Hi, next job: a robotic MIG welding cell with a turntable, for job shops that weld small brackets and frames in short runs. One operator loads one side of the table while a six-axis arm welds on the other. We'll build about 60 a year, arm included. Their own maintenance people keep it running, so motors, gearing and bearings should be things they can order. We're a small fabrication and machine shop: no dies of our own, and the only gear teeth we can cut are plain spur ones.

It gets a plot 3.7 m long and 2.2 m wide under a 2.7 m ceiling. People walk along both long sides, so nothing may swing out there for service, and I don't want arc flash in those aisles. Loading is from one short end, where there's a free aisle 2 m deep. Controller and power source stand beyond the other end. Everything has to go in through a 1.6 m doorway, and the cell without those two cabinets should stay under 1,300 kg.

The arm carries 10 kg at its flange, the table 200 kg a side, also with the other side empty. Work height 600 to 800 mm. Part and fixture together take up 500 x 200 mm and 150 mm of height, and the torch must reach all of that standing upright. Swapping sides should take 7 s at most, and the work must come back within 0.25 mm. Welding is 350 A peak, 250 A continuous. Shops have 440 V three-phase and air at 5 to 6 bar. The torch cable mustn't snag on fixtures. And nobody may get to the moving arm, even while loading during a weld.

## Design

**What governs the design**

The hard cases are 200 kg on one side only, 10 kg at full stretch, an operator loading during a weld, and aisles that nothing may swing into.

**Placing arm and table**

1. *Arm on a floor pedestal behind the table.* Its waist stands 1,365 mm from the table axis and its shoulder 850 mm up. Hung from a roof at 2.4 m, the shoulder would be at 1.95 m. An upright torch on the deck puts the wrist at about 1.15 m, 0.8 m lower, which leaves some 0.65 m of level reach against 1.05 m from the pedestal. The enclosure would also have to be as stiff as the arm.

2. *Links of 400, 200 and 510 mm.* The stretched span from shoulder to wrist is 400 + √(200² + 510²) = 948 mm. With the tip 150 mm above the deck, the wrist is 445 mm above the shoulder, so it reaches 150 + √(948² − 445²) = 987 mm from the waist. The far corner of a 500 x 200 part, set 440 to 640 mm from the table axis, is 958 mm away.

3. *Table 1,422 mm across, deck at 695 mm.* It passes the doorway whole. Eight ribs of 38.1 x 76.2 x 3.2 tube carry it. All 2,000 N at the rim over one rib gives 2,000 × 341 / 12,300 = 55 MPa at the hub plate's edge.

**Bringing the work back to one place**

4. *A pin holds the angle, not the gears.* Ring gear and pinion have about 0.8 mm of backlash at 250 mm radius, or 2.3 mm at the rim. So a plain brake motor turns the table, and an air cylinder pushes a pin into a bush at 310 mm. Play in guide and bush allows 0.04 mm there, or 0.09 mm each way at the rim. The bushes are slotted toward the axis, so the pin doesn't fight the bearing.

5. *Drive.* 1,400 rpm through 30:1 and 5:1 gives 56°/s. The motor's 5.1 N m × 150 × 0.7 is about 540 N m, against 500 N m of peak duty. A half turn takes 3.2 s, plus about 0.3 s of ramps, 0.4 s of pin travel and a second of creep: some 5 s.

6. *Weld current bypasses the balls.* A sprung copper brush on a bronze ring carries it, at about 0.6 A/mm² for 250 A.

**An arm with a hollow middle**

7. *The torch cable runs inside.* Outside, it would wind round a wrist that turns 270° each way. Inside, the cable passes a 50 mm roll shaft, lies open for a short way beside the wrist, and enters a 31.4 mm nylon bell mouth. Both wrist motors therefore lie in one cheek of the forearm. Their hypoid and bevel sets are bought, since we can't cut them.

8. *Torque, with the 10 kg (torch included) centred 100 mm beyond the flange and estimated link masses:*
 - J1: about 35 kg m² stretched, and 15 more for the geared-up rotor; 385 N m reaches 210°/s in about 0.5 s.
 - J2: about 300 N m needed; motor 4 × 126 × 0.8 = 400, reducer 412.
 - J3: about 130 needed; 170 available, reducer 245.
 - J4: about 21 needed; 32 available.
 - J5: about 21 needed; 22 available. This axis limits the payload's offset.
 - J6: 10 needed with the load 100 mm off axis; 15 available.

9. *Castings.* Base and turret are iron. Upper arm, elbow, forearm and wrist are A356, because J2 and J3 lift them. J1 to J3 have stop pins with rubber sleeves. The waist's dog is mild steel, necked to 18 mm, so that it bends before a casting breaks.

**Keeping people and arm apart**

10. *Sliding doors.* A hinged 1.3 m door would reach 2.1 m from the centreline, where the plot allows 1.1 m. Each door hangs on two trolleys and shuts into a guard-locking switch. A strip behind each trailing edge laps the far door post by 45 mm and, on the near side, a like strip on the post by 18 mm.

11. *Loading during a weld.* The divider, of steel sheet, is 978 mm high and leaves about 160 mm to the door's sheet at each end. A safety scanner watches those slots and the space above, and skirts close the way under the table. With the gate unlocked, table drive and unlock valve are dead, and the controller keeps the arm 650 mm from the divider's ends and top.

**Making**

- Frames, guards, doors: sawn tube and laser-cut sheet, MIG welded; no dies at 60 a year.
- Table base and hub: laser-cut plate. Bearing seats and lock holes are milled after welding, in one set-up for each weldment, because welding would move them.
- Arm castings: sand cast, with cores for the main hollows, then milled.
- Shafts, pins, spur pinions: turned; teeth hobbed. The pinions are alloy steel.
- Bell mouth: nylon powder, for its flare.
- Bought: servos with brakes and absolute encoders, reducers, slewing ring, bearings, feeder, torch, tracks, switches, scanner.

**Cables and hoses**

- Motor and encoder looms rise through the waist's 34 mm pipe. They are made up on the connector plate at the bench.
- The weld lead stays outside, clipped so that each loop serves one joint.
- Feeder and torch are insulated from the arm.

**Assembly and service**

1. Build the table base with drive, lock, brush and slewing ring; bolt on the table frame, deck, rim and divider.
2. Join turret, waist reducer and base; set them on the pedestal.
3. Add motors, upper arm, then the joined elbow, forearm and wrist, whose cheek stays open for the looms.
4. Fit torch and feeder, draw in the looms.
5. Stand up two side frames; screw rear wall, roof and tie to ten cleats.
6. Fit skirts and scanner, hang the doors, then add guards, gate and controls.

A hatch in the table base reaches the brush and the slewing ring's grease nipple. Encoder batteries are changed with the controller on.

**Check against the brief**

- Plot: met, 3.46 x 1.94 m with the side doors open. The gate needs 1.56 m of the loading aisle's 2 m. Folded right back, it would reach some 1.2 m past the plot's side, so an arm on its post, 2.17 m up, stops it at 90°.
- Ceiling: met, 2.45 m.
- Doorway: met in width; the table is about 1.43 m over its screws. The side frames go in edge on, and the near one, 2.44 m high with its tray, must be tilted under a lower lintel.
- Mass: met on estimates of 994 to 1,130 kg; weigh the first.
- 10 kg: to be tested. With the load on the flange's axis, centred 100 mm beyond it, J5 has only about 1 N m to spare, and the torch cable's stiffness isn't counted; if that takes more, J5 needs a stronger motor.
- 200 kg a side: to be tested. The ribs carry it, at 55 MPa against S235's yield of 235, but two of the three fixture pads on each side stand between ribs, on 3 mm floor plate. Its stress and sag there must be worked out before release, or ribs put under those pads. With the other side empty, slewing ring and floor anchors take up to 2,000 × 0.711 = 1,420 N m, and both have yet to be checked for it.
- Work height: met, 695 mm, or 708 on the fixture pads.
- Torch reach: met with the gate locked. Missed in part during loading: 150 mm up at the part's inner edge, the wrist is √(440² + 378²) = 580 mm from the divider's top, and over the part's inner corners the torch is about 620 mm from the divider's ends. Both lie inside the 650 mm zone, so such welds wait until the gate is locked. Moving the part outward to clear the zone would push it over the rim, so we ask the buyer: may these welds wait? An upright torch doesn't reach the two pads beside the divider.
- Swap in 7 s: about 5 s, to be tested.
- Return within 0.25 mm: 0.09 mm each way from the pin, so up to 0.18 mm between two visits. That leaves 0.07 mm for bearing play, which the slewing ring's order must limit; to be tested.
- Current: the weld lead's 48 mm² carries 5.2 A/mm² at 250 A and 7.3 at the 350 A peak; heating to be tested.
- Supply: met; 440 V three-phase and shop air. The controller's cabinet must also supply the arm's 200 V and the fan's 120 V.
- Torch cable: to be tried on real fixtures. It runs inside forearm and flange, but a short length between them lies open in a spatter sleeve.
- Arc flash: met for direct light except at the doors' windows; reflected light is to be tested. Each door has a window of 116 x 116 mm, 1,424 mm up, in plain line with the arc. Its 3 mm pane must be a welding filter, of a shade to be settled before release. Through a mesh divider, light would reach the loading end and the operator who loads during a weld, so the divider is steel sheet. Past its ends, light from the part's outer corner moves 458 mm sideways in 640 mm, and so meets the door's sheet 161 × 640 / 458 = 225 mm beyond the divider; the shorter door reaches 292 mm. Doors and walls are otherwise solid, with narrow slots above and below them and at the doors' front edges. The front slots lie in the divider's shadow up to 2.04 m, and those above start at 2.12 m, so light leaves them only over people's heads, and rising. Below, it gets out at most 102 mm up, from an arc at least 695 mm up and at most 1,070 mm away, and meets the floor within 102 × 1,070 / 593 = 184 mm, inside the plot.
- Access to the arm: missed in part. Guards and gate are 2,200 mm high, with mesh to the top. The divider turns past the gate 1,673 mm up and about 125 mm away, where ISO 13857 asks for 900 mm if the gate is only 1,705 mm high, and for none at 2,200. The mesh's openings fit a 17 mm slot, for which the same standard asks 120 mm. The gate's mesh therefore lies on its outer side, 165 mm from the rim's screws; on the inner side it would be 119 mm. But one can still reach the turning table through the 84 mm slots between guards and front posts, and crawl in under guards and gate, which start 395 mm up. Slots and gap must be closed. The start button's cables run through the near slot, the work light's cable runs under the far guard, and the front feet's gussets and anchors stand in the gap, so panels and cable ways have to be worked out together. Stopping times are to be validated.
- Spares: met in part. Motors, reducers and bearings can be ordered; four spur gears and the castings come from us. We keep those gears in stock as numbered spares.

Trade-offs: the elbow doesn't fold over backwards, and the controller narrows some ranges where arm or torch would meet turret or base.

The model below doesn't have the panels that close the slots beside the guards and the gap below guards and gate. They must be drawn before it is released.

design.py (build123d, millimetres) builds the pieces and their assembly, and ends with product, the parts list, where each made piece names the folder of its shop programs. Part 1 of 7:

FILE: design.py
"""Arc welding cell: a six-axis arm on a pedestal, a two-station turntable, and their enclosure."""
import math
from bisect import bisect
from collections import namedtuple
from functools import cache
from itertools import accumulate

from build123d import *


# ---------------------------------------------------------------- Stock and standards
GAUGE_16, GAUGE_14, GAUGE_11 = 1.52, 1.9, 3.04
PLATE_5, PLATE_6, PLATE_8, PLATE_10, PLATE_13, PLATE_16, PLATE_19, PLATE_25, PLATE_38 = 4.76, 6.35, 7.94, 9.53, 12.7, 15.88, 19.05, 25.4, 38.1
PITCH = {3: 0.5, 4: 0.7, 5: 0.8, 6: 1, 8: 1.25, 10: 1.5, 12: 1.75, 16: 2, 18: 1}  # M18 is the sensors' fine thread
CLEAR = {3: 3.4, 4: 4.5, 5: 5.5, 6: 6.6, 8: 9, 10: 11, 12: 13.5, 16: 17.5}
CAP_HEAD = {3: 5.5, 4: 7, 5: 8.5, 6: 10, 8: 13, 10: 16, 12: 18, 16: 24}  # ISO 4762
BUTTON_HEAD = {3: 5.7, 4: 7.6, 5: 9.5, 6: 10.5, 8: 14}  # ISO 7380
SUNK_HEAD = {5: 11.2}  # ISO 10642
HEX_KEY = {3: 2.5, 4: 3, 5: 4, 6: 5, 8: 6, 10: 8, 12: 10, 16: 14}
KEY = {8: (3, 1.2), 12: (4, 1.5), 14: (5, 2), 16: (5, 2), 24: (8, 3), 28: (8, 3)}  # DIN 6885: width, height over the shaft
WASHER = {8: (16, 8.4, 1.6), 10: (20, 10.5, 2)}  # ISO 7089
RIVET_NUT = {5: (7, 10), 6: (9, 11), 8: (11, 13)}  # hole, length as set
KEY_PLAY, LEAD_IN, PILOT_PLAY = 0.3, 0.5, 0.04
CLAMP_GAP = 0.2  # what clamps a bearing's ring stands this far off the face beside it, and so bears on the ring alone
CORD, GLAND = 2, 1.5  # an O-ring lies between each pilot's end and its seat's floor, squeezed by a quarter
# The screws of arm, table drive and lock are set with thread locker, and the covers of grease rooms with liquid gasket
ROOT_FILLET = [(0.3, 0.92), (0.1, 0.72), (0, 0.42)]  # as the hob leaves it: height in modules, share of the gap
WAYS = {"+X": (1, 0, 0), "-X": (-1, 0, 0), "+Y": (0, 1, 0), "-Y": (0, -1, 0), "+Z": (0, 0, 1), "-Z": (0, 0, -1)}
CENTRE = [(0, 0)]

# A machined feature. kind: face, pocket (size: length, width, corner), recess (size: inner and outer diameter), bore, seat, spot, drill, ream or tap (size: diameter).
# The tool comes from `way` and cuts from `start` to `end`, at `points` on the other two axes.
Cut = namedtuple("Cut", "kind way start end points size")
# A turned piece: its outside and its bore as (diameter, z), and what is cut after turning.
Turned = namedtuple("Turned", "outside inside cuts", defaults=([], []))
# A sawn length of rectangular tube along z; with `mitre`, both ends are cut at 45 degrees, and that side is the short one.
Tube = namedtuple("Tube", "w h wall length cuts mitre", defaults=([], None))
# Spur teeth, each thinner than half the pitch by `thinning`.
Gear = namedtuple("Gear", "module teeth start end thinning")


def ring_of(diameter, count, first=0, at=(0, 0)):
    """Points evenly spaced on a bolt circle."""
    return [polar(diameter / 2, first + 360 * k / count, at) for k in range(count)]


def polar(radius, degrees, at=(0, 0)):
    return at[0] + radius * math.cos(math.radians(degrees)), at[1] + radius * math.sin(math.radians(degrees))


def corners(length, width, at=(0, 0)):
    return [(at[0] + i * length / 2, at[1] + j * width / 2) for i, j in ((-1, -1), (1, -1), (1, 1), (-1, 1))]


def for_rivet_nuts(way, tube, points, size):
    """Holes in one wall of a tube, which is too thin to tap."""
    out = sum(WAYS[way])
    return Cut("drill", way, out * tube / 2, out * (tube / 2 - 6), points, RIVET_NUT[size][0])


def for_sleeves(tube, points, sleeve):
    """Holes across a tube for a sleeve that stands on its lower wall, so that a screw doesn't crush it."""
    return [Cut("drill", "+Y", tube / 2, -tube / 2, points, sleeve.inside[1][0]), Cut("drill", "+Y", tube / 2, tube / 2 - 6, points, math.ceil(sleeve.outside[1][0]))]


def stepped(start, *steps, bore=False, edge=LEAD_IN):
    """The profile of a shaft or bore from steps (diameter, z at its end), every outer corner chamfered."""
    points, out = [], -1 if bore else 1
    for k, (d, end) in enumerate(steps):
        first = k == 0 or out * (d - steps[k - 1][0]) > 2 * edge
        last = k == len(steps) - 1 or out * (d - steps[k + 1][0]) > 2 * edge
        points += [(d - 2 * edge * out, start), (d, start + edge)] if first else [(d, start)]
        points += [(d, end - edge), (d - 2 * edge * out, end)] if last else [(d, end)]
        start = end
    return points


# ---------------------------------------------------------------- Sizes of the arm
# Each link has its own frame: x forward, y to the arm's left, z up, the origin on its joint.
ARM_X, PEDESTAL_H = 1365, 400
SHOULDER_X, SHOULDER_Z, UPPER_ARM, ELBOW_RISE, FOREARM, FLANGE_X, TORCH_TIP = 150, 450, 400, 200, 510, 100, 450
J1_POSE, J2_POSE, J3_POSE, J5_POSE = 35, -76, 94.5, 71.5
SHOULDER, ELBOW_AT, J4_AT, WRIST_AT = (SHOULDER_X, SHOULDER_Z), (0, UPPER_ARM), (0, ELBOW_RISE), (FOREARM, 0)

Servo = namedtuple("Servo", "flange plate pcd screw screws pilot length cap shaft reach")
BIG_SERVO = Servo(130, 12, 145, 8, 4, 110, 138, 46, 24, 38)
ELBOW_SERVO = Servo(90, 8, 100, 6, 4, 80, 76, 30, 16, 32)
ROLL_SERVO = Servo(60, 6, 70, 4, 4, 50, 84, 26, 14, 25)
WRIST_SERVO = Servo(40, 5, 46, 4, 2, 30, 84, 18, 8, 20)
SERVO_PILOT_H, SOCKET_H, SHOULDER_CAP, SHOULDER_CAP_AT = 2.5, 12, (80, 62), (0, 11)
SERVO_SEAT = SERVO_PILOT_H + GLAND

# Cycloidal reducers of shoulder and elbow; z runs from the case's mounting face to the output
Reducer = namedtuple("Reducer", "d pcd screw body spigot output output_pcd output_screw servo")
J2_REDUCER = Reducer(159, 145, 6, 133, 118, 112, 84, 10, BIG_SERVO)
J3_REDUCER = Reducer(133, 121, 5, 110, 98, 92, 68, 8, ELBOW_SERVO)
REDUCER_Y, REDUCER_FLANGE, REDUCER_BODY, REDUCER_OUTPUT, REDUCER_SPIGOT = 4, 26, 48, 58, 12
OUTPUT_Y = REDUCER_Y - REDUCER_OUTPUT

# Hard stops of J1 to J3: a pin on one link meets a pin on the other, up to 2 degrees beyond the controller's range
STOP_PIN, STOP_BORE, STOP_SEAT, STOP_BOSS, STOP_SLEEVE, STOP_FACE = (20, 65), 19.97, 30, 42, (28, 26), -6
J1_DOG, J1_STOP = ring_of(264, 2, 115)
J1_POST, J1_BOSS, J1_SLEEVE, J1_NECK, J1_DOG_L = (STOP_PIN[0], 50), 58, (24, 26), 18, 41
WAIST_DOG = Turned(stepped(-STOP_SEAT, (STOP_PIN[0] - PILOT_PLAY, 0), (J1_NECK, J1_DOG_L)))
J2_DOG, J2_STOPS = polar(100, 110), [polar(100, a, SHOULDER) for a in (215, 295)]  # in the iron turret these are a light press too, H7 on m6, with retaining compound
J3_DOG, J3_STOPS = polar(84, -75, ELBOW_AT), [polar(84, a) for a in (40, 132)]


def stop_seats(way, level, points):
    out = sum(WAYS[way])
    return [Cut("bore", way, level + 4 * out, level, points, STOP_BOSS + 2), Cut("ream", way, level, level - STOP_SEAT * out, points, STOP_BORE)]


# Base and waist
BASE_SQUARE, BASE_FOOT, BASE_H, BASE_DECK, BASE_REAR = 283, 20, 225, 205, -150
BASE_BOLTS, BASE_DOWELS = corners(250, 250), [(-95, 130), (95, 130)]  # one dowel places the base; the other stands in a slot, and sets only its angle
BASE_TOOLING, TURRET_TOOLING = corners(262, 200), [polar(108, a) for a in (75, 195, 285)]  # they hold the castings on the mill
WAIST_Z, WAIST_CASE_Z, WAIST_HEAD_Z, TURRET_Z = 221, 229, 238, 269
WAIST_D, WAIST_OUTPUT, WAIST_SPIGOT, WAIST_BORE, WAIST_TOP = 216, 150, 176, 62, 272
WAIST_OUTPUT_BOLTS = ring_of(120, 8, 22.5)
WAIST_CASE_BOLTS = [p for k, p in enumerate(ring_of(196, 12)) if k not in (4, 5)]  # none beside the pinion
J1_WHEEL, J1_PINION = Gear(1.5, 105, 277, 291, 0.12), Gear(1.5, 35, 24, 39, 0.12)
J1_MOTOR_ANGLE, J1_MOTOR_Z, J2_MOTOR_Y, J3_MOTOR_Y = 135, 316, 46, 40
J1_MOTOR_AT = polar(J1_WHEEL.module * (J1_WHEEL.teeth + J1_PINION.teeth) / 2, J1_MOTOR_ANGLE)
SHELL_BORE, SHELL_FLOOR = 172, J2_MOTOR_Y + 3
PIPE_D, PIPE_Z = 40, 312
PANEL_Z, PANEL_W, PANEL_H = 104, 144, 176  # the connector plate
PANEL_SCREWS = corners(128, 120, (0, PANEL_Z))
SOCKETS_AT, SOCKET_CUTOUT, SOCKET_FLANGE, SOCKET_HOLES = [(0, 152), (0, 97)], (66, 35), (93, 43), (83, 32)  # heavy-duty bulkhead housing, size 10 B
BATTERY_AT, BATTERY_PITCH = (0, 50), 84
SOCKET_SCREWS = [screw for at in SOCKETS_AT for screw in corners(*SOCKET_HOLES, at)] + ring_of(BATTERY_PITCH, 2, 0, BATTERY_AT)
BASE_SIDE, BASE_WALL, SIDE_SCREWS, RATING_PLATE, RATING_AT = ((137, 10), (113, BASE_H + 3)), 11, [(0, 101), (-36, 101)], (62, 20), (-21, 52)
MAST_Y, MAST_Z, MAST_H, MAST_END = 35, 46, 116, 36  # the strip inside the base that carries board and clip
BOARD_SIZE, BOARD_AT, BOARD_T, STANDOFF_H = (64, 50), (-66, 128), 1.6, 8
BOARD_HOLES = corners(54, 40)
MAST_CLIP = (18, 75)
TURRET_CLIPS, TURRET_CLIP_Z = [(-14, -68), (17, 72)], 310
LEAD_POST_AT, LEAD_POST_Y, LEAD_POST_H = (-22, 281), -111, 50  # it holds the weld lead off the waist, between its loops round J1 and J2
TURRET_NIPPLE = [(-62, -42)]
# Plugged ways that fill and drain the grease rooms: the side they open to, the plug's level, the room's level, places
TURRET_PORTS = [("+Z", 310, 292, [(40, -62)]), ("+Z", 542, 487, [(SHOULDER_X + x, 30) for x in (-20, 20)])]
ELBOW_PORTS = [("-X", -73, -24, [(27, z) for z in (-17, 17)]), ("-Y", -84, -68, [(40, 184)])]
PINION_PORTS = [("-Y", -42, -12, [(-12, 114)])]


def port_cuts(ports):
    cuts = []
    for way, plug, room, points in ports:
        out = sum(WAYS[way])
        deep = abs(room - plug) > 16
        cuts += [Cut("tap", way, plug + 6 * out, plug - 10 * out if deep else room, points, 8), *deep * [Cut("drill", way, plug + 6 * out, room, points, 6.8)]]
    return cuts


BASE_CUTS = [
    Cut("face", "-Z", -4, 0, [(-8, 0)], (304, 336, 0)),
    Cut("drill", "-Z", 0, 26, BASE_BOLTS, CLEAR[16]),
    Cut("drill", "-Z", 0, 23, BASE_TOOLING, CLEAR[6]),
    Cut("ream", "-Z", 0, 12, BASE_DOWELS[:1], 10),
    Cut("pocket", "-Z", 0, 12, BASE_DOWELS[1:], (16, 10, 4)),
    Cut("spot", "-Z", BASE_DECK - 4, BASE_DECK, WAIST_OUTPUT_BOLTS, 20),
    Cut("face", "+Z", BASE_H + 7, BASE_H, CENTRE, (232, 304, 0)),
    Cut("seat", "+Z", BASE_H, WAIST_Z, CENTRE, WAIST_OUTPUT),
    Cut("bore", "+Z", WAIST_Z, BASE_DECK - 4, CENTRE, 66),
    Cut("drill", "+Z", WAIST_Z, BASE_DECK - 1, WAIST_OUTPUT_BOLTS, CLEAR[10]),
    Cut("spot", "+Z", BASE_FOOT + 4, BASE_FOOT, BASE_BOLTS, 26),
    Cut("ream", "+Z", BASE_H, BASE_H - STOP_SEAT, [J1_STOP], J1_POST[0]),
    Cut("face", "-X", BASE_REAR - 8, BASE_REAR, [(0, 100)], (164, 206, 0)),
    Cut("pocket", "-X", BASE_REAR, BASE_REAR + 14, [(0, PANEL_Z)], (100, 134, 10)),
    Cut("tap", "-X", BASE_REAR, BASE_REAR + 10.5, PANEL_SCREWS, 5),
]
TURRET_CUTS = [
    Cut("face", "-Z", TURRET_Z - 7, TURRET_Z, [(-15, 12)], (270, 266, 0)),
    Cut("seat", "-Z", TURRET_Z, WAIST_TOP + GLAND, CENTRE, WAIST_SPIGOT + 0.1),
    Cut("bore", "-Z", WAIST_TOP + GLAND, J1_WHEEL.end + 3, CENTRE, 168),
    Cut("tap", "-Z", TURRET_Z, TURRET_Z + 16, WAIST_CASE_BOLTS, 8),
    Cut("drill", "-Z", TURRET_Z, 300, TURRET_TOOLING, CLEAR[6]),
    Cut("ream", "-Z", TURRET_Z, TURRET_Z + STOP_SEAT, [J1_DOG], J1_POST[0]),
    Cut("pocket", "+Z", J1_MOTOR_Z + 7, J1_MOTOR_Z, [(-76, 70)], (156, 156, 10)),
    Cut("seat", "+Z", J1_MOTOR_Z, J1_MOTOR_Z - SERVO_SEAT, [J1_MOTOR_AT], BIG_SERVO.pilot),
    Cut("bore", "+Z", J1_MOTOR_Z - SERVO_SEAT, J1_WHEEL.start - 1, [J1_MOTOR_AT], 62),
    Cut("tap", "+Z", J1_MOTOR_Z, J1_MOTOR_Z - 15, ring_of(BIG_SERVO.pcd, 4, 45, J1_MOTOR_AT), 8),
    Cut("spot", "+Z", PIPE_Z + 11, PIPE_Z, CENTRE, 48),
    Cut("seat", "-Z", J1_WHEEL.end + 3, PIPE_Z + 1, CENTRE, PIPE_D),
    Cut("spot", "+Z", TURRET_CLIP_Z + 12, TURRET_CLIP_Z, TURRET_CLIPS + TURRET_NIPPLE, 16),
    Cut("tap", "+Z", TURRET_CLIP_Z, TURRET_CLIP_Z - 9, TURRET_CLIPS, 6),
    Cut("tap", "+Z", TURRET_CLIP_Z, J1_WHEEL.end + 3, TURRET_NIPPLE, 6),
    Cut("bore", "-Y", REDUCER_Y - 16, REDUCER_Y, [SHOULDER], J2_REDUCER.d + 5),
    Cut("seat", "-Y", REDUCER_Y, REDUCER_Y + REDUCER_SPIGOT + GLAND, [SHOULDER], J2_REDUCER.spigot),
    Cut("bore", "-Y", REDUCER_Y + REDUCER_SPIGOT + GLAND, J2_MOTOR_Y - 3, [SHOULDER], 90),
    Cut("tap", "-Y", REDUCER_Y, REDUCER_Y + 16, ring_of(J2_REDUCER.pcd, 12, 0, SHOULDER), J2_REDUCER.screw),
    Cut("spot", "-Y", STOP_FACE - 18, STOP_FACE, J2_STOPS, STOP_SLEEVE[0] + 2),
    Cut("ream", "-Y", STOP_FACE, STOP_FACE + STOP_SEAT, J2_STOPS, STOP_PIN[0]),
    Cut("spot", "-Y", LEAD_POST_Y - 5, LEAD_POST_Y, [LEAD_POST_AT], 16),
    Cut("tap", "-Y", LEAD_POST_Y, LEAD_POST_Y + 10, [LEAD_POST_AT], 6),
    Cut("bore", "+Y", SHELL_FLOOR + 1, J2_MOTOR_Y, [SHOULDER], SHELL_BORE - 5),
    Cut("seat", "+Y", J2_MOTOR_Y, J2_MOTOR_Y - SERVO_SEAT, [SHOULDER], BIG_SERVO.pilot),
    Cut("tap", "+Y", J2_MOTOR_Y, J2_MOTOR_Y - 15, ring_of(BIG_SERVO.pcd, 4, 45, SHOULDER), 8),
]
# Rows of the lofted links: place along the link, its two extents across, fullness, parting.
TURRET_HEAD = 98
TURRET_WALL = [(280, 24, 112, -34, 60, (3, 2.5), 0), (305, 26, 156, -44, 96, (4, 3.5), 0), (335, 30, 196, -30, 102, 4.5, 0), (375, 41, 229, -7, 104, 5, 0),
               *((z, SHOULDER_X - TURRET_HEAD, SHOULDER_X + TURRET_HEAD, -3, 104, 5, 0) for z in (440, SHOULDER_Z + TURRET_HEAD))]
TURRET_ROOM = [(280, 32, 66, -16, 26, 2.5, 0), (295, 34, 80, -20, 36, 2.5, 0), (315, 40, 146, -24, 41, 3.5, 8), (340, 46, 182, -12, 40, 4, 16), (362, 54, 196, 4, 39, 4, 22)]
# The shell sweeps up from the waist, round the front of the shoulder motor and over it; its hollow is open to the left and to the rear
SHELL_RIM = [(110, 296), (66, 318), (64, 440), (72, 560)]
SHELL_HOLLOW = [(-20, 322), (146, 322), (227, 400), SHOULDER, (100, 520), (70, 560), (-20, 560)]
CABLE_PIPE = Turned([*stepped(-3, (46, 0)), (PIPE_D + 0.06, 0), (PIPE_D + 0.06, 18), (PIPE_D, 22), (PIPE_D, 98), (PIPE_D - 2, 100)], stepped(-3, (34, 100), bore=True, edge=1))
J1_PINION_BLANK = Turned(stepped(6, (40, 24), (55.5, 39), edge=0.3), stepped(6, (24, 39), bore=True), [Cut("tap", "+Y", 20, 10, [(0, 13)], 5)])

# Upper arm
ARM_INNER, ARM_PARTING, ARM_FLOOR, ARM_OUTER, HUB_OPENING = -49, -74, -70, -125, 106
UPPER_ARM_ROWS = [(z, -half, half, outer, -52, (5, 3.4), ARM_PARTING) for z, half, outer in
                  ((-82, 82, -122), (10, 82, -122), (130, 64, -121), (270, 57, -121), (390, 74, -122), (474, 74, -122))]
UPPER_ARM_ROOM = [(z, -half, half, -111, inner, (4, 3), -88) for z, half, inner in
                  ((20, 40, -75), (60, 52, -74), (100, 56, -61), (200, 50, -60), (305, 49, -61), (345, 46, -74), (380, 36, -75))]
HUB_SCREWS = ring_of(119, 4, 45)
ARM_CLIPS, ARM_CLIP_Y = [(22, 165), (22, 235)], -118
ARM_TOOLING = Cut("drill", "-Y", ARM_OUTER, ARM_INNER, corners(50, 150, (0, 205)), CLEAR[6])
ARM_HUBS = ((J2_REDUCER, (0, 0)), (J3_REDUCER, ELBOW_AT))
UPPER_ARM_CUTS = [
    *(cut for unit, at in ARM_HUBS for cut in (
        Cut("face", "+Y", ARM_INNER + 4, ARM_INNER, [at], (140, 140, 0)),
        Cut("seat", "+Y", ARM_INNER, OUTPUT_Y, [at], unit.output),
        Cut("drill", "+Y", OUTPUT_Y, ARM_FLOOR - 4, ring_of(unit.output_pcd, 8, 22.5, at), CLEAR[unit.output_screw]),
        Cut("face", "-Y", ARM_OUTER - 4, ARM_OUTER, [at], (140, 140, 0)),
        Cut("bore", "-Y", ARM_OUTER, ARM_FLOOR, [at], HUB_OPENING),
        Cut("tap", "-Y", ARM_OUTER, ARM_OUTER + 8.5, [(x + at[0], z + at[1]) for x, z in HUB_SCREWS], 4))),
    Cut("spot", "-Y", ARM_CLIP_Y - 5, ARM_CLIP_Y, ARM_CLIPS, 16),
    Cut("tap", "-Y", ARM_CLIP_Y, ARM_CLIP_Y + 10, ARM_CLIPS, 6),
    *stop_seats("+Y", ARM_INNER, [J2_DOG, J3_DOG]),
]
HUB_COVER = Turned([(HUB_OPENING - 1.3, -3), (HUB_OPENING - 0.3, -2.5), (HUB_OPENING - 0.3, 0), (131, 0), (132, 0.5), (132, 2), (130, 3), (108, 3), (84, 7), (50, 9)],
                   [], [Cut("drill", "+Z", 3, -1, HUB_SCREWS, CLEAR[4])])

# Elbow housing and forearm roll
ELBOW_REAR, ELBOW_FRONT, ELBOW_LEFT, ELBOW_RIGHT, ELBOW_COVER_T = -25, 95, 83, -82, 14
ELBOW_OUTLINE = [(85, -36), (85, 36), (36, 84), (0, 85.5), (-36, 84), (-85, 36), (-85, -36), (-36, -84), (0, -85.5), (36, -84)]
COVER_OUTLINE = [*ELBOW_OUTLINE[:7], (-44, -76), (-40, -118), (40, -118), (44, -76)]  # its ear carries the J4 drive, under the roll axis
PINION_BOSS_W, PINION_BOSS_X, PINION_BOSS_Z = 86, (ELBOW_REAR - 4.5, 12), (79, 135)
ELBOW_NECK = [(-78, -78, 78, -2, 58, 5, 0), (10, -78, 78, -2, 58, 5, 0), (75, -54, 80, -6, 54, (3.6, 4.5), 0), (125, -20, 80, -34, 58, 3.6, 0), (160, -16, 74, -38, 60, 3.6, 0)]
APRON, APRON_ROOM, APRON_SIDES = [(52, -48), (100, -48), (111, -8), (111, 60), (92, 138), (20, 138)], 204, [(-43, 1.2), (0, 0), (36, 1), (47, 9)]  # the neck's broad front hides reducer and stops
ELBOW_NOSE, ELBOW_CORNER, ELBOW_LIP = [(52, 1), (74, 0.98), (92, 0.93), (104, 0.86), (113, 0.78)], 30, ELBOW_FRONT + 14  # the housing rounds off toward the forearm, and shrouds the roll shaft's flange
MOTOR_CUP, MOTOR_CUP_FLOOR = 126, J3_MOTOR_Y + 3
J4_WHEEL, J4_PINION = Gear(1.5, 80, -18, -3, 0.01), Gear(1.5, 20, -19, -3, 0.01)  # 0.02 of backlash is 1.1 arc minutes, 0.15 at the wire tip
J4_MOTOR_ANGLE = -90
J4_MOTOR_AT = polar(J4_WHEEL.module * (J4_WHEEL.teeth + J4_PINION.teeth) / 2, J4_MOTOR_ANGLE, J4_AT)
# Two angular contact bearings stand back to back. The wheel is drawn home on the shaft's end, and presses the rear inner ring through a ring
# that is ground at assembly to the measured gap and 0.02 more, which preloads the pair by about 600 N
J4_BEARING, J4_BEARINGS_X, J4_BORE, J4_PRELOAD = (80, 100, 10), (2, 72), 50, 0.02
J4_SHAFT_END, J4_ABUTMENT = -2, 85
ELBOW_BACK, GEARHEAD_L, GEARHEAD_PCD, GEARHEAD_PILOT, GEARHEAD_FLANGE = ELBOW_REAR - ELBOW_COVER_T, 45, 70, (40, 8), 6
# The gearhead's seat is oblong. With the cover screwed down, a screw pushes the pinion into mesh until a dial on the forearm shows the backlash;
# four screws in the gearhead's flange then lock it from outside. They stand opposite the motor's flats, where a straight driver passes
MESH_TRAVEL, MESH_ANGLE, MESH_SCREW_L, MESH_SINK, GEARHEAD_ANGLE = 0.4, 225, 16, 13, 240
MESH_SCREW_X, MESH_SCREW_HEAD = ELBOW_BACK + 4.5, (GEARHEAD_PILOT[0] - PILOT_PLAY) / 2 + MESH_SCREW_L
ELBOW_DOWELS = ring_of(146, 2, 20, J4_AT)
FOREARM_ROOT, J4_WHEEL_BOLTS, FOREARM_BOLTS = 110, ring_of(70, 6), ring_of(102, 8, 22.5)
ELBOW_COVER_SCREWS = [polar(73, a, J4_AT) for a in (0, 50, 100, 165, 232, 308)]
ELBOW_CLIP, COVER_CLIP, ELBOW_NIPPLE, ELBOW_NIPPLE_Z = [(62, 176)], [(-52, 226)], [(32, -14), (32, 14)], ELBOW_RISE + 83
GEAR_NIPPLE = [(-5, 256)]  # grease for the J4 gears enters over the wheel, and must pass the mesh to leave by the plug beside the pinion
FEEDER_SCREWS, INSULATOR_L = [(54, 160), (26, 244), (-24, 244)], 50  # three insulators carry the live feeder
ELBOW_CUTS = [
    Cut("bore", "-Y", REDUCER_Y - 12, REDUCER_Y, CENTRE, J3_REDUCER.d + 5),
    Cut("seat", "-Y", REDUCER_Y, REDUCER_Y + REDUCER_SPIGOT + GLAND, CENTRE, J3_REDUCER.spigot),
    Cut("bore", "-Y", REDUCER_Y + REDUCER_SPIGOT + GLAND, J3_MOTOR_Y - 3, CENTRE, 66),
    Cut("tap", "-Y", REDUCER_Y, REDUCER_Y + 15.5, ring_of(J3_REDUCER.pcd, 12), J3_REDUCER.screw),
    Cut("bore", "-Y", APRON_SIDES[0][0], STOP_FACE, J3_STOPS, STOP_BOSS + 2),
    Cut("ream", "-Y", STOP_FACE, STOP_FACE + STOP_SEAT, J3_STOPS, STOP_BORE),
    Cut("spot", "-Y", ELBOW_RIGHT - 4, ELBOW_RIGHT, ELBOW_CLIP, 16),
    Cut("tap", "-Y", ELBOW_RIGHT, ELBOW_RIGHT + 14, ELBOW_CLIP, 6),
    Cut("face", "+Y", ELBOW_LEFT + 4, ELBOW_LEFT, [(34, ELBOW_RISE)], (130, 90, 0)),
    Cut("bore", "+Y", MOTOR_CUP_FLOOR + 1, J3_MOTOR_Y, CENTRE, MOTOR_CUP - 6),
    Cut("seat", "+Y", J3_MOTOR_Y, J3_MOTOR_Y - SERVO_SEAT, CENTRE, ELBOW_SERVO.pilot),
    Cut("tap", "+Y", J3_MOTOR_Y, J3_MOTOR_Y - 14, ring_of(ELBOW_SERVO.pcd, 4, 45), 6),
    Cut("face", "-X", ELBOW_REAR - 27, ELBOW_REAR - 7, [(14, 116)], (124, 64, 0)),
    Cut("face", "-X", ELBOW_REAR - 7, ELBOW_REAR, [(0, 187)], (176, 206, 0)),
    Cut("bore", "-X", ELBOW_REAR, 0, [J4_AT], 130),
    Cut("bore", "-X", ELBOW_REAR, 0, [J4_MOTOR_AT], 40),
    Cut("seat", "-X", 0, J4_BEARINGS_X[0] + J4_BEARING[2], [J4_AT], J4_BEARING[1]),
    Cut("bore", "-X", J4_BEARINGS_X[0] + J4_BEARING[2], 24, [J4_AT], 94),
    Cut("tap", "-X", ELBOW_REAR, ELBOW_REAR + 12.5, ELBOW_COVER_SCREWS, 5),
    Cut("ream", "-X", ELBOW_REAR, ELBOW_REAR + 8, ELBOW_DOWELS, 5),
    Cut("bore", "+X", ELBOW_LIP + 1, ELBOW_FRONT, [J4_AT], 124),
    Cut("seat", "+X", ELBOW_FRONT, ELBOW_FRONT - 12, [J4_AT], 110),
    Cut("seat", "+X", ELBOW_FRONT - 12, J4_BEARINGS_X[1], [J4_AT], J4_BEARING[1]),
    Cut("bore", "+X", J4_BEARINGS_X[1], 60, [J4_AT], 94),
    Cut("spot", "+Z", ELBOW_NIPPLE_Z + 4, ELBOW_NIPPLE_Z, ELBOW_NIPPLE, 16),
    Cut("tap", "+Z", ELBOW_NIPPLE_Z, ELBOW_NIPPLE_Z - 13, ELBOW_NIPPLE, 6),
]
GEARHEAD_SCREWS = ring_of(GEARHEAD_PCD, 4, GEARHEAD_ANGLE, J4_MOTOR_AT)
ELBOW_COVER_CUTS = [
    Cut("face", "+X", ELBOW_REAR + 1, ELBOW_REAR, [(0, ELBOW_RISE - 16)], (170, 202, 0)),
    Cut("face", "-X", ELBOW_BACK - 1, ELBOW_BACK, [(0, ELBOW_RISE - 16)], (170, 202, 0)),
    Cut("seat", "-X", ELBOW_BACK, ELBOW_BACK + 8, [J4_AT], 80),
    Cut("bore", "-X", ELBOW_BACK + 8, ELBOW_REAR + 0.5, [J4_AT], 70),
    Cut("seat", "-X", ELBOW_BACK, ELBOW_REAR + 0.5, ring_of(MESH_TRAVEL, 2, MESH_ANGLE, J4_MOTOR_AT), GEARHEAD_PILOT[0]),
    Cut("drill", "-X", ELBOW_BACK, ELBOW_REAR, ELBOW_COVER_SCREWS, CLEAR[5]),
    Cut("tap", "-X", ELBOW_BACK, ELBOW_BACK + 8.6, COVER_CLIP + FEEDER_SCREWS, 6),
    Cut("ream", "-X", ELBOW_BACK, ELBOW_REAR + 0.5, ELBOW_DOWELS, 5),
]
ELBOW_COVER_HOLES = [Cut("tap", "-X", ELBOW_BACK, ELBOW_REAR, GEARHEAD_SCREWS, 5), Cut("tap", "-X", ELBOW_BACK, ELBOW_REAR, GEAR_NIPPLE, 6)]
ROLL_SHAFT = Turned(stepped(J4_SHAFT_END, (80, 82), (J4_ABUTMENT, 84), (90, 96), (118, FOREARM_ROOT), (70 - PILOT_PLAY, FOREARM_ROOT + 3)),
                    stepped(J4_SHAFT_END, (58, J4_SHAFT_END + 4), (J4_BORE, FOREARM_ROOT + 3), bore=True),
                    [Cut("tap", "-Z", J4_SHAFT_END, 10, J4_WHEEL_BOLTS, 5), Cut("spot", "-Z", 96, 101.5, FOREARM_BOLTS, 10), Cut("drill", "+Z", FOREARM_ROOT, 101, FOREARM_BOLTS, CLEAR[5])])
ROLL_WHEEL_BLANK = Turned(stepped(-40, (60, J4_WHEEL.start), (123, J4_WHEEL.end), (J4_ABUTMENT + 1, J4_SHAFT_END), (58 - PILOT_PLAY, J4_SHAFT_END + 3), edge=0.3), stepped(-40, (J4_BORE, J4_SHAFT_END + 3), bore=True, edge=1.5),
                          [Cut("spot", "-Z", J4_WHEEL.start, -12, J4_WHEEL_BOLTS, 9), Cut("drill", "-Z", -12, J4_SHAFT_END + 1, J4_WHEEL_BOLTS, CLEAR[5])])
ROLL_PINION_BLANK = Turned(stepped(-30, (24, J4_PINION.start), (33, J4_PINION.end), edge=0.3), stepped(-30, (12, J4_PINION.end), bore=True), [Cut("tap", "+Y", 12, 4, [(0, -25)], 4)])
PRELOAD_RING_T = J4_BEARINGS_X[0] - J4_SHAFT_END + J4_PRELOAD
PRELOAD_RING = Turned(stepped(0, (J4_ABUTMENT + 1, PRELOAD_RING_T), edge=0.3), stepped(0, (J4_BEARING[0] + 0.1, PRELOAD_RING_T), bore=True, edge=0.3))

# Forearm: a tube that swells into a mouth for the torch cable, and one cheek that holds the wrist drives
FOREARM_ROWS = [(116, -56, 56, -56, 56, 2, 0), (160, -54, 54, -52, 55, 2, 0), (210, -74, 58, -52, 68, (2.4, 2.6), 0), (260, -106, 63, -55, 84, (3, 3.6), 0),
                (305, -112, 64, -57, 87, (3.2, 4), 0), (350, -112, 61, -57, 84, (3.2, 4), 0), (410, -110, 56, -56, 75, (3.2, 4), 0), (480, -106, 52, -54, 58, (3.2, 4), 0)]
FOREARM_ROOM = [(60, -25, 25, -25, 25, 2, 0), (130, -25, 25, -25, 25, 2, 0), (170, -45, 45, -43, 46, 2, 0), (220, -56, 50, -44, 62, 2.4, 0),
                (300, -55, 56, -49, 74, (3, 3.4), 0), (350, -48, 53, -49, 73, (3, 3.4), 0), (376, -46, 51, -49, 70, (3, 3.4), 0), (440, -44, 48, -47, 61, (3, 3.4), 0)]
MOUTH_X, MOUTH_RAKE, CHEEK_REAR, CHEEK_R, CHEEK_INNER, CHEEK_SPLIT, CHEEK_OUTER = 378, 28, 254, 60, -55, -98, -110
# Cheek and cover are crowned as one cushion: how far each lies inside the outline, by place across the cheek and by height over the cover's seam
CHEEK_CROWN, COVER_CROWN = [(-104, 1.5), (-88, -2), (-70, -3), (-44, 0)], [(5, 0.6), (10, 2.4), (14, 6.5), (17, 13), (18.5, 21)]
COVER_SEAT = 9
BAY_AT, BAY, BAY_FLOOR, BAY_HOLE = (366, 0), (208, 97), -63, (278, 0)
FOREARM_FLAT = 81  # the crown is flat round its tapped holes
CROWN_HOLES = [Cut("tap", "+Z", FOREARM_FLAT, FOREARM_FLAT - depth, [(310, y) for y in places], 6) for depth, places in ((10, (-68, -53)), (14, (20,)))]
WRIST_BEARING, BEND_SEAT = (50, 66, 8), 58  # J5 and J6 each run in a crossed roller bearing that its maker preloads
BEND_FACE, BEND_RING_T, BEND_RING_SCREWS = BEND_SEAT + WRIST_BEARING[2], 4, ring_of(75, 8, 22.5)
GEAR_FLOOR, HYPOID_ROOM = CLAMP_GAP - BEND_FACE, 98
HYPOID_OFFSET, WRIST_MOTOR_X, J5_WHEEL_Y, J6_WHEEL_Y = 21.5, 420, -72, -102
WRIST_MOTORS_AT = J5_MOTOR_AT, J6_MOTOR_AT = (-85.5, HYPOID_OFFSET), (-88.5, -HYPOID_OFFSET)
# Each hypoid pinion runs in a matched pair of bearings, back to back, and the motor only turns it, by a sliding key; a shim sets its mounting distance.
# Places along a pinion count from its motor's flange
PINION_BEARING, PINION_SEAL, PINION_SHIM, PINION_SEAL_AT, PINION_SHOULDER, PINION_TEETH = (12, 28, 8), (16, 24, 7), 0.5, 4, 22.5, (51, 63)
PINION_NUT_AT, PINION_NUT_H = PINION_SHOULDER + 2 * PINION_BEARING[2], 4
GASKET_T, GASKET_SQUEEZE = 1.5, 0.25  # the gasket's edge closes the grease room against the bay's walls and cover
PINION_PLATE_X = WRIST_MOTOR_X + PINION_NUT_AT
CARRIER_FRONT = PINION_PLATE_X - GASKET_T + GASKET_SQUEEZE
BAY_MIDDLE, BAY_DEPTH = ((CHEEK_OUTER + BAY_FLOOR) / 2, 0), BAY_FLOOR - CHEEK_OUTER
CARRIER_SCREWS, CARRIER_DOWELS = corners(25, 84, (WRIST_MOTOR_X + 18.5, 0)), ring_of(84, 2, 90, (WRIST_MOTOR_X + 18.5, 0))
PINION_PLATE_SCREWS = [(BAY_MIDDLE[0], z) for z in (-41, 0, 41)]
CHEEK_SCREWS = [(x, z) for x in (280, 368, 456) for z in (-54, 54)] + [polar(54.5, a, WRIST_AT) for a in (-90, -30, 30, 90)]
FOREARM_PORTS = [(way, out * 59, out * 46, [(FOREARM - 10, BAY_MIDDLE[0])]) for way, out in (("+Z", 1), ("-Z", -1))]
FOREARM_CUTS = [
    Cut("face", "-Y", CHEEK_SPLIT - 5, CHEEK_SPLIT, [(405, 0)], (340, 128, 0)),
    Cut("pocket", "-Y", CHEEK_SPLIT, BAY_FLOOR, [BAY_AT], (*BAY, 10)),
    Cut("bore", "-Y", CHEEK_SPLIT, GEAR_FLOOR, [WRIST_AT], HYPOID_ROOM),
    Cut("seat", "-Y", GEAR_FLOOR, -BEND_SEAT, [WRIST_AT], WRIST_BEARING[1]),
    Cut("bore", "-Y", -BEND_SEAT, CHEEK_INNER + 4, [WRIST_AT], 61),
    Cut("drill", "-Y", BAY_FLOOR, -50, [BAY_HOLE], 24),
    Cut("ream", "-Y", BAY_FLOOR, CHEEK_INNER + 1, CARRIER_DOWELS, 6),
    Cut("face", "-X", FOREARM_ROOT - 7, FOREARM_ROOT, CENTRE, (124, 124, 0)),
    Cut("seat", "-X", FOREARM_ROOT, FOREARM_ROOT + 4, CENTRE, 70),
    Cut("tap", "-X", FOREARM_ROOT, FOREARM_ROOT + 13, FOREARM_BOLTS, 5),
    Cut("pocket", "+Y", CHEEK_INNER + 4, CHEEK_INNER, [(495, 0)], (174, 144, 10)),
    Cut("spot", "+Y", CHEEK_INNER, CHEEK_INNER - 3, CARRIER_SCREWS, 10),
    Cut("drill", "+Y", CHEEK_INNER - 3, BAY_FLOOR - 1, CARRIER_SCREWS, CLEAR[5]),
]
CHEEK_COVER_CUTS = [
    Cut("face", "-Z", -3, 0, [(411, 0)], (326, 124, 0)),
    Cut("pocket", "-Z", 0, CHEEK_SPLIT - CHEEK_OUTER, [BAY_AT], (*BAY, 10)),
    Cut("bore", "-Z", 0, CHEEK_SPLIT - CHEEK_OUTER, [WRIST_AT], HYPOID_ROOM),
    Cut("spot", "+Z", COVER_CROWN[-1][0], COVER_SEAT, CHEEK_SCREWS, 9.5),
    Cut("drill", "+Z", COVER_SEAT, 0, CHEEK_SCREWS, CLEAR[4]),
]
FOREARM_HOLES = [Cut("tap", "-Y", CHEEK_SPLIT, CHEEK_SPLIT + 9, CHEEK_SCREWS, 4), Cut("tap", "-Y", GEAR_FLOOR, GEAR_FLOOR + 7, [(FOREARM + x, z) for x, z in BEND_RING_SCREWS], 3),
                 *CROWN_HOLES, *port_cuts(FOREARM_PORTS)]
WRIST_MOTOR_SCREWS = ring_of(WRIST_SERVO.pcd, 2, 135, J5_MOTOR_AT) + ring_of(WRIST_SERVO.pcd, 2, 45, J6_MOTOR_AT)
CARRIER_BLOCK = ((WRIST_MOTOR_X, CHEEK_OUTER + 0.2, 0.2 - BAY[1] / 2), (CARRIER_FRONT, BAY_FLOOR, BAY[1] / 2 - 0.2))
CARRIER_CUTS = [
    Cut("seat", "+X", CARRIER_FRONT, WRIST_MOTOR_X + PINION_SHOULDER - PINION_SHIM, WRIST_MOTORS_AT, PINION_BEARING[1]),
    Cut("bore", "+X", WRIST_MOTOR_X + PINION_SHOULDER - PINION_SHIM, WRIST_MOTOR_X + 10, WRIST_MOTORS_AT, 22),
    Cut("tap", "+X", CARRIER_FRONT, CARRIER_FRONT - 11.5, PINION_PLATE_SCREWS, 5),
    Cut("seat", "-X", WRIST_MOTOR_X, WRIST_MOTOR_X + 3, WRIST_MOTORS_AT, WRIST_SERVO.pilot),
    Cut("seat", "-X", WRIST_MOTOR_X + 3, WRIST_MOTOR_X + PINION_SEAL_AT + PINION_SEAL[2], WRIST_MOTORS_AT, PINION_SEAL[1]),
    Cut("tap", "-X", WRIST_MOTOR_X, WRIST_MOTOR_X + 8.2, WRIST_MOTOR_SCREWS, 4),
    Cut("ream", "+Y", BAY_FLOOR, BAY_FLOOR - 7, CARRIER_DOWELS, 6),
    Cut("tap", "+Y", BAY_FLOOR, BAY_FLOOR - 12.5, CARRIER_SCREWS, 5),
]

# Wrist: x along the tool, y along the bend axis
WRIST_R, WRIST_FACE, WRIST_INSIDE, WRIST_BACK, WRIST_FRONT, TRUNNION_Y = 50, -54, -41, 50, 82, -52
HYPOID_BOLTS, HYPOID_PINS, RETAINER_SCREWS, SPINDLE_SCREWS = ring_of(40, 6), ring_of(40, 2, 90), ring_of(75, 6), ring_of(44, 6, 30)
TOOL_BOLTS, TOOL_DOWEL, TORCH_SCREWS = ring_of(56, 6), [polar(28, 30)], ring_of(73, 4, 15)  # hollow tool flange, 64 h7
BEVEL_MODULE, BEVEL_TEETH, BEVEL_FACE, BEVEL_THINNING, BEVEL_HUB = 2, (44, 33), 9, 0.015, (28.5, 40.5)
J6_BORE, SLEEVE_SEAL, SLEEVE_SEAL_X = 38, (38, 48, 4), 31
CROSS_D, CROSS_SHANK, CROSS_FLAT, CROSS_PRESS = 20, 19.97, 6, 0.02  # the bevel is pressed on shank and flats, which bear 110 MPa at peak torque
TRUNNION_NOSE, TRUNNION_END, RING_SHOULDER = 32, 85, 55
NEEDLE_D, NEEDLE_L, NEEDLE, CUP_WALL = 26, 12, 2, 1  # HK2012
# The bevel cover lies on both inner faces of the housing, and is screwed to each
GEAR_COVER_X, GEAR_COVER_Y, GEAR_ROOM_X, GEAR_ROOM_Y, GEAR_COVER_SPOT = 29, -21.5, 35, -25.5, 1.5
GEAR_COVER_SCREWS, GEAR_COVER_SIDE_SCREWS = [polar(44, a) for a in (-80, 0, 80)], [(24.5, z) for z in (-44.5, 44.5)]
WRIST_PORTS = [(way, out * 49, out * 36, [(41, -32)]) for way, out in (("+Z", 1), ("-Z", -1))]
WRIST_CUTS = [
    Cut("face", "-Y", WRIST_FACE - 4, WRIST_FACE, [(18, 0)], (142, 106, 0)),
    Cut("seat", "-Y", WRIST_FACE, TRUNNION_Y, CENTRE, RING_SHOULDER),
    Cut("bore", "-Y", TRUNNION_Y, WRIST_INSIDE + 4, CENTRE, TRUNNION_NOSE),
    Cut("tap", "-Y", TRUNNION_Y, WRIST_INSIDE, HYPOID_BOLTS, 4),
    Cut("ream", "-Y", TRUNNION_Y, TRUNNION_Y + 6.5, HYPOID_PINS, 4),
    Cut("face", "+X", WRIST_FRONT + 4, WRIST_FRONT - CLAMP_GAP, [(-3, 0)], (112, 106, 0)),
    Cut("seat", "+X", WRIST_FRONT - CLAMP_GAP, WRIST_FRONT - WRIST_BEARING[2], CENTRE, WRIST_BEARING[1]),
    Cut("bore", "+X", WRIST_FRONT - WRIST_BEARING[2], WRIST_BACK - 4, CENTRE, 61),
    Cut("tap", "+X", WRIST_FRONT - CLAMP_GAP, WRIST_FRONT - 8, RETAINER_SCREWS, 3),
    Cut("pocket", "+Y", WRIST_R + 1, WRIST_INSIDE, [(WRIST_BACK - 11, 0)], (22, 124, 10)),
    Cut("pocket", "+Y", WRIST_INSIDE + 4, WRIST_INSIDE, [(-8, 0)], (94, 108, 10)),
    Cut("tap", "+Y", WRIST_INSIDE, WRIST_INSIDE - 8.5, GEAR_COVER_SIDE_SCREWS, 4),
    Cut("tap", "-X", WRIST_BACK, WRIST_BACK + 12, GEAR_COVER_SCREWS, 4),
]
BELL_SCREWS = [polar(43, a) for a in (-40, 40)]
GEAR_COVER_CUTS = [
    Cut("face", "-Y", WRIST_INSIDE - 4, WRIST_INSIDE, [(2, 0)], (110, 106, 0)),
    Cut("bore", "-Y", WRIST_INSIDE, GEAR_ROOM_Y, CENTRE, 92.5),
    Cut("pocket", "-Y", WRIST_INSIDE, GEAR_ROOM_Y, [(40, 0)], (50, 73, 10)),
    Cut("bore", "-Y", GEAR_ROOM_Y, GEAR_ROOM_Y + 1.5, CENTRE, 16),
    Cut("drill", "-Y", WRIST_INSIDE, GEAR_COVER_Y, GEAR_COVER_SIDE_SCREWS, CLEAR[4]),
    Cut("face", "+X", WRIST_BACK + 4, WRIST_BACK, [(4, 0)], (100, 106, 0)),
    Cut("bore", "+X", WRIST_BACK, GEAR_ROOM_X, CENTRE, 74),
    Cut("pocket", "+X", WRIST_BACK, GEAR_ROOM_X, [(-15, 0)], (44, 73, 10)),
    Cut("seat", "+X", GEAR_ROOM_X, SLEEVE_SEAL_X, CENTRE, SLEEVE_SEAL[1]),
    Cut("bore", "+X", SLEEVE_SEAL_X, GEAR_COVER_X - 1, CENTRE, J6_BORE + 1),
    Cut("drill", "+X", WRIST_BACK, GEAR_COVER_X, GEAR_COVER_SCREWS, CLEAR[4]),
    Cut("spot", "-X", GEAR_COVER_X - 1, GEAR_COVER_X + GEAR_COVER_SPOT, GEAR_COVER_SCREWS, 8),
    Cut("tap", "-X", GEAR_COVER_X, GEAR_COVER_X + 10, BELL_SCREWS, 4),
    Cut("spot", "+Y", GEAR_COVER_Y + 1, GEAR_COVER_Y - GEAR_COVER_SPOT, GEAR_COVER_SIDE_SCREWS, 8),
]
# The J5 wheel clamps the bearing's inner ring through a spacer, which is faced to the wheel's mounting distance; the wheel's web stays off the trunnion
TRUNNION = Turned(stepped(-TRUNNION_Y, (RING_SHOULDER - PILOT_PLAY, BEND_SEAT), (WRIST_BEARING[0], 1.5 - CLAMP_GAP - J5_WHEEL_Y), (TRUNNION_NOSE - 0.4, TRUNNION_END), edge=0.3),
                  stepped(-TRUNNION_Y, (NEEDLE_D, TRUNNION_END), bore=True, edge=0.3),
                  [Cut("drill", "-Z", -TRUNNION_Y, 74, HYPOID_BOLTS, CLEAR[4]), Cut("ream", "-Z", -TRUNNION_Y, 74, HYPOID_PINS, 4)])

WHEEL_SPACER = Turned(stepped(BEND_FACE, (RING_SHOULDER, BEND_FACE + 1), (59, -J5_WHEEL_Y), edge=0.3), stepped(BEND_FACE, (WRIST_BEARING[0] + 0.1, -J5_WHEEL_Y), bore=True, edge=0.3))
BEND_RING = Turned(stepped(BEND_FACE, (84, BEND_FACE + BEND_RING_T), edge=0.3), stepped(BEND_FACE, (61, BEND_FACE + BEND_RING_T), bore=True, edge=0.3),
                   [Cut("drill", "+Z", BEND_FACE + BEND_RING_T, BEND_FACE, BEND_RING_SCREWS, CLEAR[3])])
THRUST_L = -TRUNNION_Y - BEVEL_HUB[1] - 0.05  # the two collars are faced to set the J6 wheel and the bevel
CROSS_SHOULDER = TRUNNION_END + 0.05 + THRUST_L
CROSS_SHAFT = Turned(stepped(BEVEL_HUB[0] + CLAMP_GAP, (CROSS_SHANK, CROSS_SHOULDER), (TRUNNION_NOSE - PILOT_PLAY, 100.5), (WRIST_BEARING[0] - PILOT_PLAY, 107.5), edge=0.3), [],
                     [Cut("tap", "+Z", 107.5, 100.5, HYPOID_BOLTS, 4), Cut("ream", "+Z", 107.5, 100, HYPOID_PINS, 4), Cut("tap", "-Z", BEVEL_HUB[0] + CLAMP_GAP, BEVEL_HUB[1] - 1.5, CENTRE, 5),
                      *(Cut("pocket", way, side * CROSS_D / 2, side * CROSS_FLAT, [(0, BEVEL_HUB[1] - 12 + CLAMP_GAP)], (44, 24, 10)) for way, side in (("+X", 1), ("-X", -1)))])
THRUST_COLLAR = Turned(stepped(0, (TRUNNION_NOSE - 1, THRUST_L), edge=0.3), stepped(0, (CROSS_D + 0.1, THRUST_L), bore=True, edge=0.3))
SPINDLE = Turned(stepped(WRIST_BACK + CLAMP_GAP, (WRIST_BEARING[0], WRIST_FRONT), (RING_SHOULDER, 88), (64 - PILOT_PLAY, FLANGE_X)), stepped(WRIST_BACK + CLAMP_GAP, (J6_BORE, FLANGE_X), bore=True),
                 [Cut("tap", "-Z", WRIST_BACK + CLAMP_GAP, 57, SPINDLE_SCREWS, 3), Cut("tap", "+Z", FLANGE_X, FLANGE_X - 7.2, TOOL_BOLTS, 4), Cut("ream", "+Z", FLANGE_X, FLANGE_X - 6, TOOL_DOWEL, 4)])
SLEEVE_BORE, SLEEVE_ENDS = 35, (25, 56)
SPINDLE_SLEEVE = Turned(stepped(SLEEVE_ENDS[0], (J6_BORE + 3, 28), (J6_BORE + 0.06, SLEEVE_ENDS[1])), stepped(SLEEVE_ENDS[0], (SLEEVE_BORE, SLEEVE_ENDS[1]), bore=True))  # it keeps the bevels' grease from the torch cable
# A nylon bell mouth on the bevel cover lines the sleeve from end to end: the torch cable bends over its flare, and touches nothing that turns or is earthed
BELL_BORE, BELL_NOSE, BELL_FLARE, BELL_WALL, BELL_FLANGE = 31.4, SLEEVE_BORE - 0.8, 16, 4, 4
RETAINER = Turned(stepped(WRIST_FRONT, (84, 96)), stepped(WRIST_FRONT, (61, 87), (65, 96), bore=True),
                  [Cut("spot", "+Z", 96, 91, RETAINER_SCREWS, 6), Cut("drill", "+Z", 91, WRIST_FRONT - 0.5, RETAINER_SCREWS, CLEAR[3])])
TORCH_X, TORCH_STUB = 114, 84
TORCH_SLEEVE_D, TORCH_SLEEVE = 46, [((300, 24, 14), (1, 0.1, 0.45)), ((425, 22, 58), (1, -0.12, 0))]
TORCH_ADAPTER = Turned(stepped(97, (82, TORCH_X)), stepped(97, (64, FLANGE_X), (J6_BORE, TORCH_X), bore=True),
                       [Cut("spot", "+Z", TORCH_X, 106, TOOL_BOLTS, 8), Cut("drill", "+Z", 106, FLANGE_X - 0.5, TOOL_BOLTS, CLEAR[4]),
                        Cut("drill", "+Z", TORCH_X, FLANGE_X - 0.5, TOOL_DOWEL, 4.1), Cut("tap", "+Z", TORCH_X, TORCH_X - 9.5, TORCH_SCREWS, 4)])
POST_H = 12  # the height of a cable clip's post
# The feeder stands behind the elbow, and pushes the wire along the roll axis into the hollow forearm. Its four rolls of 30 lie flat under the smoked door;
# gears and gas valve fill the side of the case, and the motor hangs under it
FEEDER_FRONT, FEEDER_REAR, FEEDER_FLANGE, FEEDER_BEVEL = ELBOW_BACK - INSULATOR_L, -205, 6, 16.5
FEEDER_TOP, FEEDER_UNDER, FEEDER_SIDES, FEEDER_STEP = 224, 100, (-40, 104), (43, 168)
FEEDER_SLOPE = [(FEEDER_SIDES[1], 162), (52, FEEDER_TOP)]
FEEDER_OUTLET, FEEDER_INLET = (FEEDER_FRONT + 4, *J4_AT), (FEEDER_REAR - 10, *J4_AT)
FEEDER_PORT, FEEDER_GAS, FEEDER_SOCKET = (-140, -9, 236), (-101, 58, FEEDER_UNDER - 8), (-102, 86, FEEDER_UNDER - 8)
PORT_ANGLE = -50  # the weld lead's post points forward and to the right
FEEDER_MOTOR, FEEDER_MOTOR_AT, FEEDER_GEARS = (63, 83), (-160, 70), (86, 66, 32)
NECK_BEND_X, NECK_ANGLE, NECK_END = 378, 12, 16
LIFTING_HOLE, UNION_AT, UNION_L = (0, -120), (18, 10), 100  # the gas union sits on the shoulder motor's lifting hole
BUNDLE_CLIP, MOTOR_CLIP, POWER_CLIP, SIGNAL_CLIP, LEAD_CLIP, TWIN_CLIP, BUSH_BORES = (10.5, 8.5), (6.5, 5), (27,), (14,), (17,), (14, 17), [(0, 4), (0, -4)]

# Pedestal

PEDESTAL_FOOT, PEDESTAL_TOP, PEDESTAL_TOP_T = 460, 400, 24.4
PEDESTAL_ANCHORS = corners(416, 416)  # 32 off the column's corners: an M16 washer and its socket clear the fillet weld and the top plate
PEDESTAL_EARTH, STAND_EARTH, FRAME_EARTH = (214, 0), (-100, 66), (45, 66)  # bare earthing points
PEDESTAL_COLUMN = Tube(381, 381, 9.525, PEDESTAL_H - PLATE_38 - PEDESTAL_TOP_T)
PEDESTAL_FOOT_CUTS = [Cut("pocket", "+Z", PLATE_38, 0, CENTRE, (340, 340, 25)), Cut("drill", "+Z", PLATE_38, 0, PEDESTAL_ANCHORS, CLEAR[16]),
                      Cut("tap", "+Z", PLATE_38, PLATE_38 - 12, [PEDESTAL_EARTH], 6)]
PEDESTAL_HOLES = [Cut("drill", "+Z", PLATE_25, 0, corners(260, 336), CLEAR[6]), Cut("tap", "+Z", PLATE_25, 0, BASE_BOLTS, 16)]
PEDESTAL_TOP_CUTS = [Cut("face", "+Z", PLATE_25, PEDESTAL_TOP_T, CENTRE, (PEDESTAL_TOP + 6, BASE_SQUARE + 30, 0)),
                     Cut("ream", "+Z", PEDESTAL_TOP_T, PEDESTAL_TOP_T - 14, BASE_DOWELS, 10)]

# ---------------------------------------------------------------- Sizes of the turntable, whose axis is the origin
TABLE_R, DECK_Z, RIM_H, DIVIDER_TOP = 711, 695, 108, 1673
RIB_W, RIB_H, RIB_START, HUB_D, RING_H = 38.1, 76.2, 70, 740, 56
RIB_TOP = DECK_Z - GAUGE_11
HUB_Z = RIB_TOP - RIB_H - PLATE_16
STAND_TOP = HUB_Z - RING_H
STAND_UNDER = STAND_TOP - PLATE_19
STAND_L, STAND_W, STAND_FOOT = 762, 430, (120, 100)
RACE_SEAT, RACE_PILOT, RACE_BORE = 2, 398, 310  # each race sits in a seat that is milled after welding, and is centred by it
RING_GEAR, TABLE_PINION = Gear(5, 100, 10, RING_H + RACE_SEAT, 0.4), Gear(5, 20, 10, 37, 0.4)
RACE_NIPPLE = (0, 185)  # under the stand's top, where the hatch reaches it
PINION_AT = (-RING_GEAR.module * (RING_GEAR.teeth + TABLE_PINION.teeth) / 2, 0)
INNER_RACE_BOLTS, OUTER_RACE_BOLTS, GEARMOTOR_PCD = ring_of(350, 16, 11.25), ring_of(445, 16, 11.25), 150
GEARMOTOR_FLANGE, GEARMOTOR_SPIGOT = 10, 115  # the pinion passes the spigot's hole, so the drive comes out below the table
LOCK_X, LOCK_STROKE, CYLINDER_PITCH, CYLINDER_L = 310, 20, 32.5, 64  # ISO 21287
LOCK_BORE, LOCK_PRESS, LOCK_SLOT = 16, 25.05, (17, 16.03)  # the bushes are slotted toward the table's axis, so that the pin fixes only the angle
LOCK_PLAY = 0.03  # the pin has this in its guide, and in each bush once the press fit has closed the slot to 16
DOG_R, DOG_ANGLE, DOG_SIZE, BUFFER_L, BUFFER_Z = 350, -22, (30, 33), 20, 35
STATIONS = [polar(DOG_R, DOG_ANGLE + turn) for turn in (0, 180)]
BRUSH_AT, HOLDER_PCD, SLIP_RING_SCREWS, SLIP_RING_H = (0, 55), 56, ring_of(110, 3), 16
GROMMETS, GROMMET_HOLE = [(-160, 440), (335, 440), (-85, 440)], 50
SERVICE_BOX_AT, SERVICE_BOX, VALVE_AT, VALVE_PITCH = (185, 300), (140, 185, 95), (20, 360), 40
SERVICE_BOX_SCREWS, VALVE_SCREWS = corners(36, 205, SERVICE_BOX_AT), ring_of(VALVE_PITCH, 2, -90, VALVE_AT)
WORM_AT, GEARMOTOR_SOCKET, TABLE_ENCODER_SOCKET = (-63, -97), (175, -63, -227), (420, -63, -138)
SENSOR_TOP, SENSOR_END = RING_H - DOG_SIZE[1] - 3, -45
BOX_UNDER_SOCKETS, BOX_SOCKET_Z = [(-45, 26), (40, 26), (0, 14)], 50
BOX_RIGHT_SOCKETS, BOX_LEFT_SOCKET = [(45, z) for z in (22, 46, 70)], (55, BOX_SOCKET_Z)
CYLINDER_PORT_Y, CYLINDER_PORTS, VALVE_PORT_Y, VALVE_PORTS = -36, [(0, -12), (0, -44)], -47, [(x, 18) for x in (-20, 0, 20)]
HATCH_AT, HATCH = (-12, 290), (540, 340)
HATCH_SCREWS, RETURN_HOLE = corners(HATCH[0] + 24, HATCH[1] + 24, HATCH_AT), (0, 66)
DUMP_VALVE_AT = (-335, 300)  # inside the stand's back; without current it vents the lock's air
DUMP_VALVE_SCREWS = ring_of(VALVE_PITCH, 2, 90, DUMP_VALVE_AT)
RETURN_CLIP, RETURN_CLIPS_AT = (13.5,), [(-200, 505), (-200, 88)]  # two clips take any pull on the weld return, which reaches the brush in a slack loop
STAND_TOOLING, HUB_TOOLING = corners(460, 300), ring_of(660, 4, 112.5)  # they hold the weldments on the mill
STAND_TOP_CUTS = [Cut(kind, "+Z", PLATE_19, 0, points, size) for kind, points, size in (
    ("bore", [PINION_AT], GEARMOTOR_SPIGOT + 1), ("bore", [BRUSH_AT], 42), ("tap", INNER_RACE_BOLTS, 12), ("tap", ring_of(GEARMOTOR_PCD, 4, 45, PINION_AT), 10),
    ("drill", STATIONS, 18.5), ("drill", STAND_TOOLING, CLEAR[6]), ("tap", [RACE_NIPPLE], 6))]
STAND_TOP_CUTS += [Cut("tap", "-Z", 0, 12, corners(CYLINDER_PITCH, CYLINDER_PITCH, (LOCK_X, 0)) + ring_of(HOLDER_PCD, 3, 90, BRUSH_AT), 5)]
STAND_TOP_SEATS = [Cut("recess", "+Z", PLATE_19, PLATE_19 - RACE_SEAT, CENTRE, (RACE_BORE - 6, RACE_PILOT + 0.06)), Cut("seat", "+Z", PLATE_19, -0.5, [(LOCK_X, 0)], 25)]
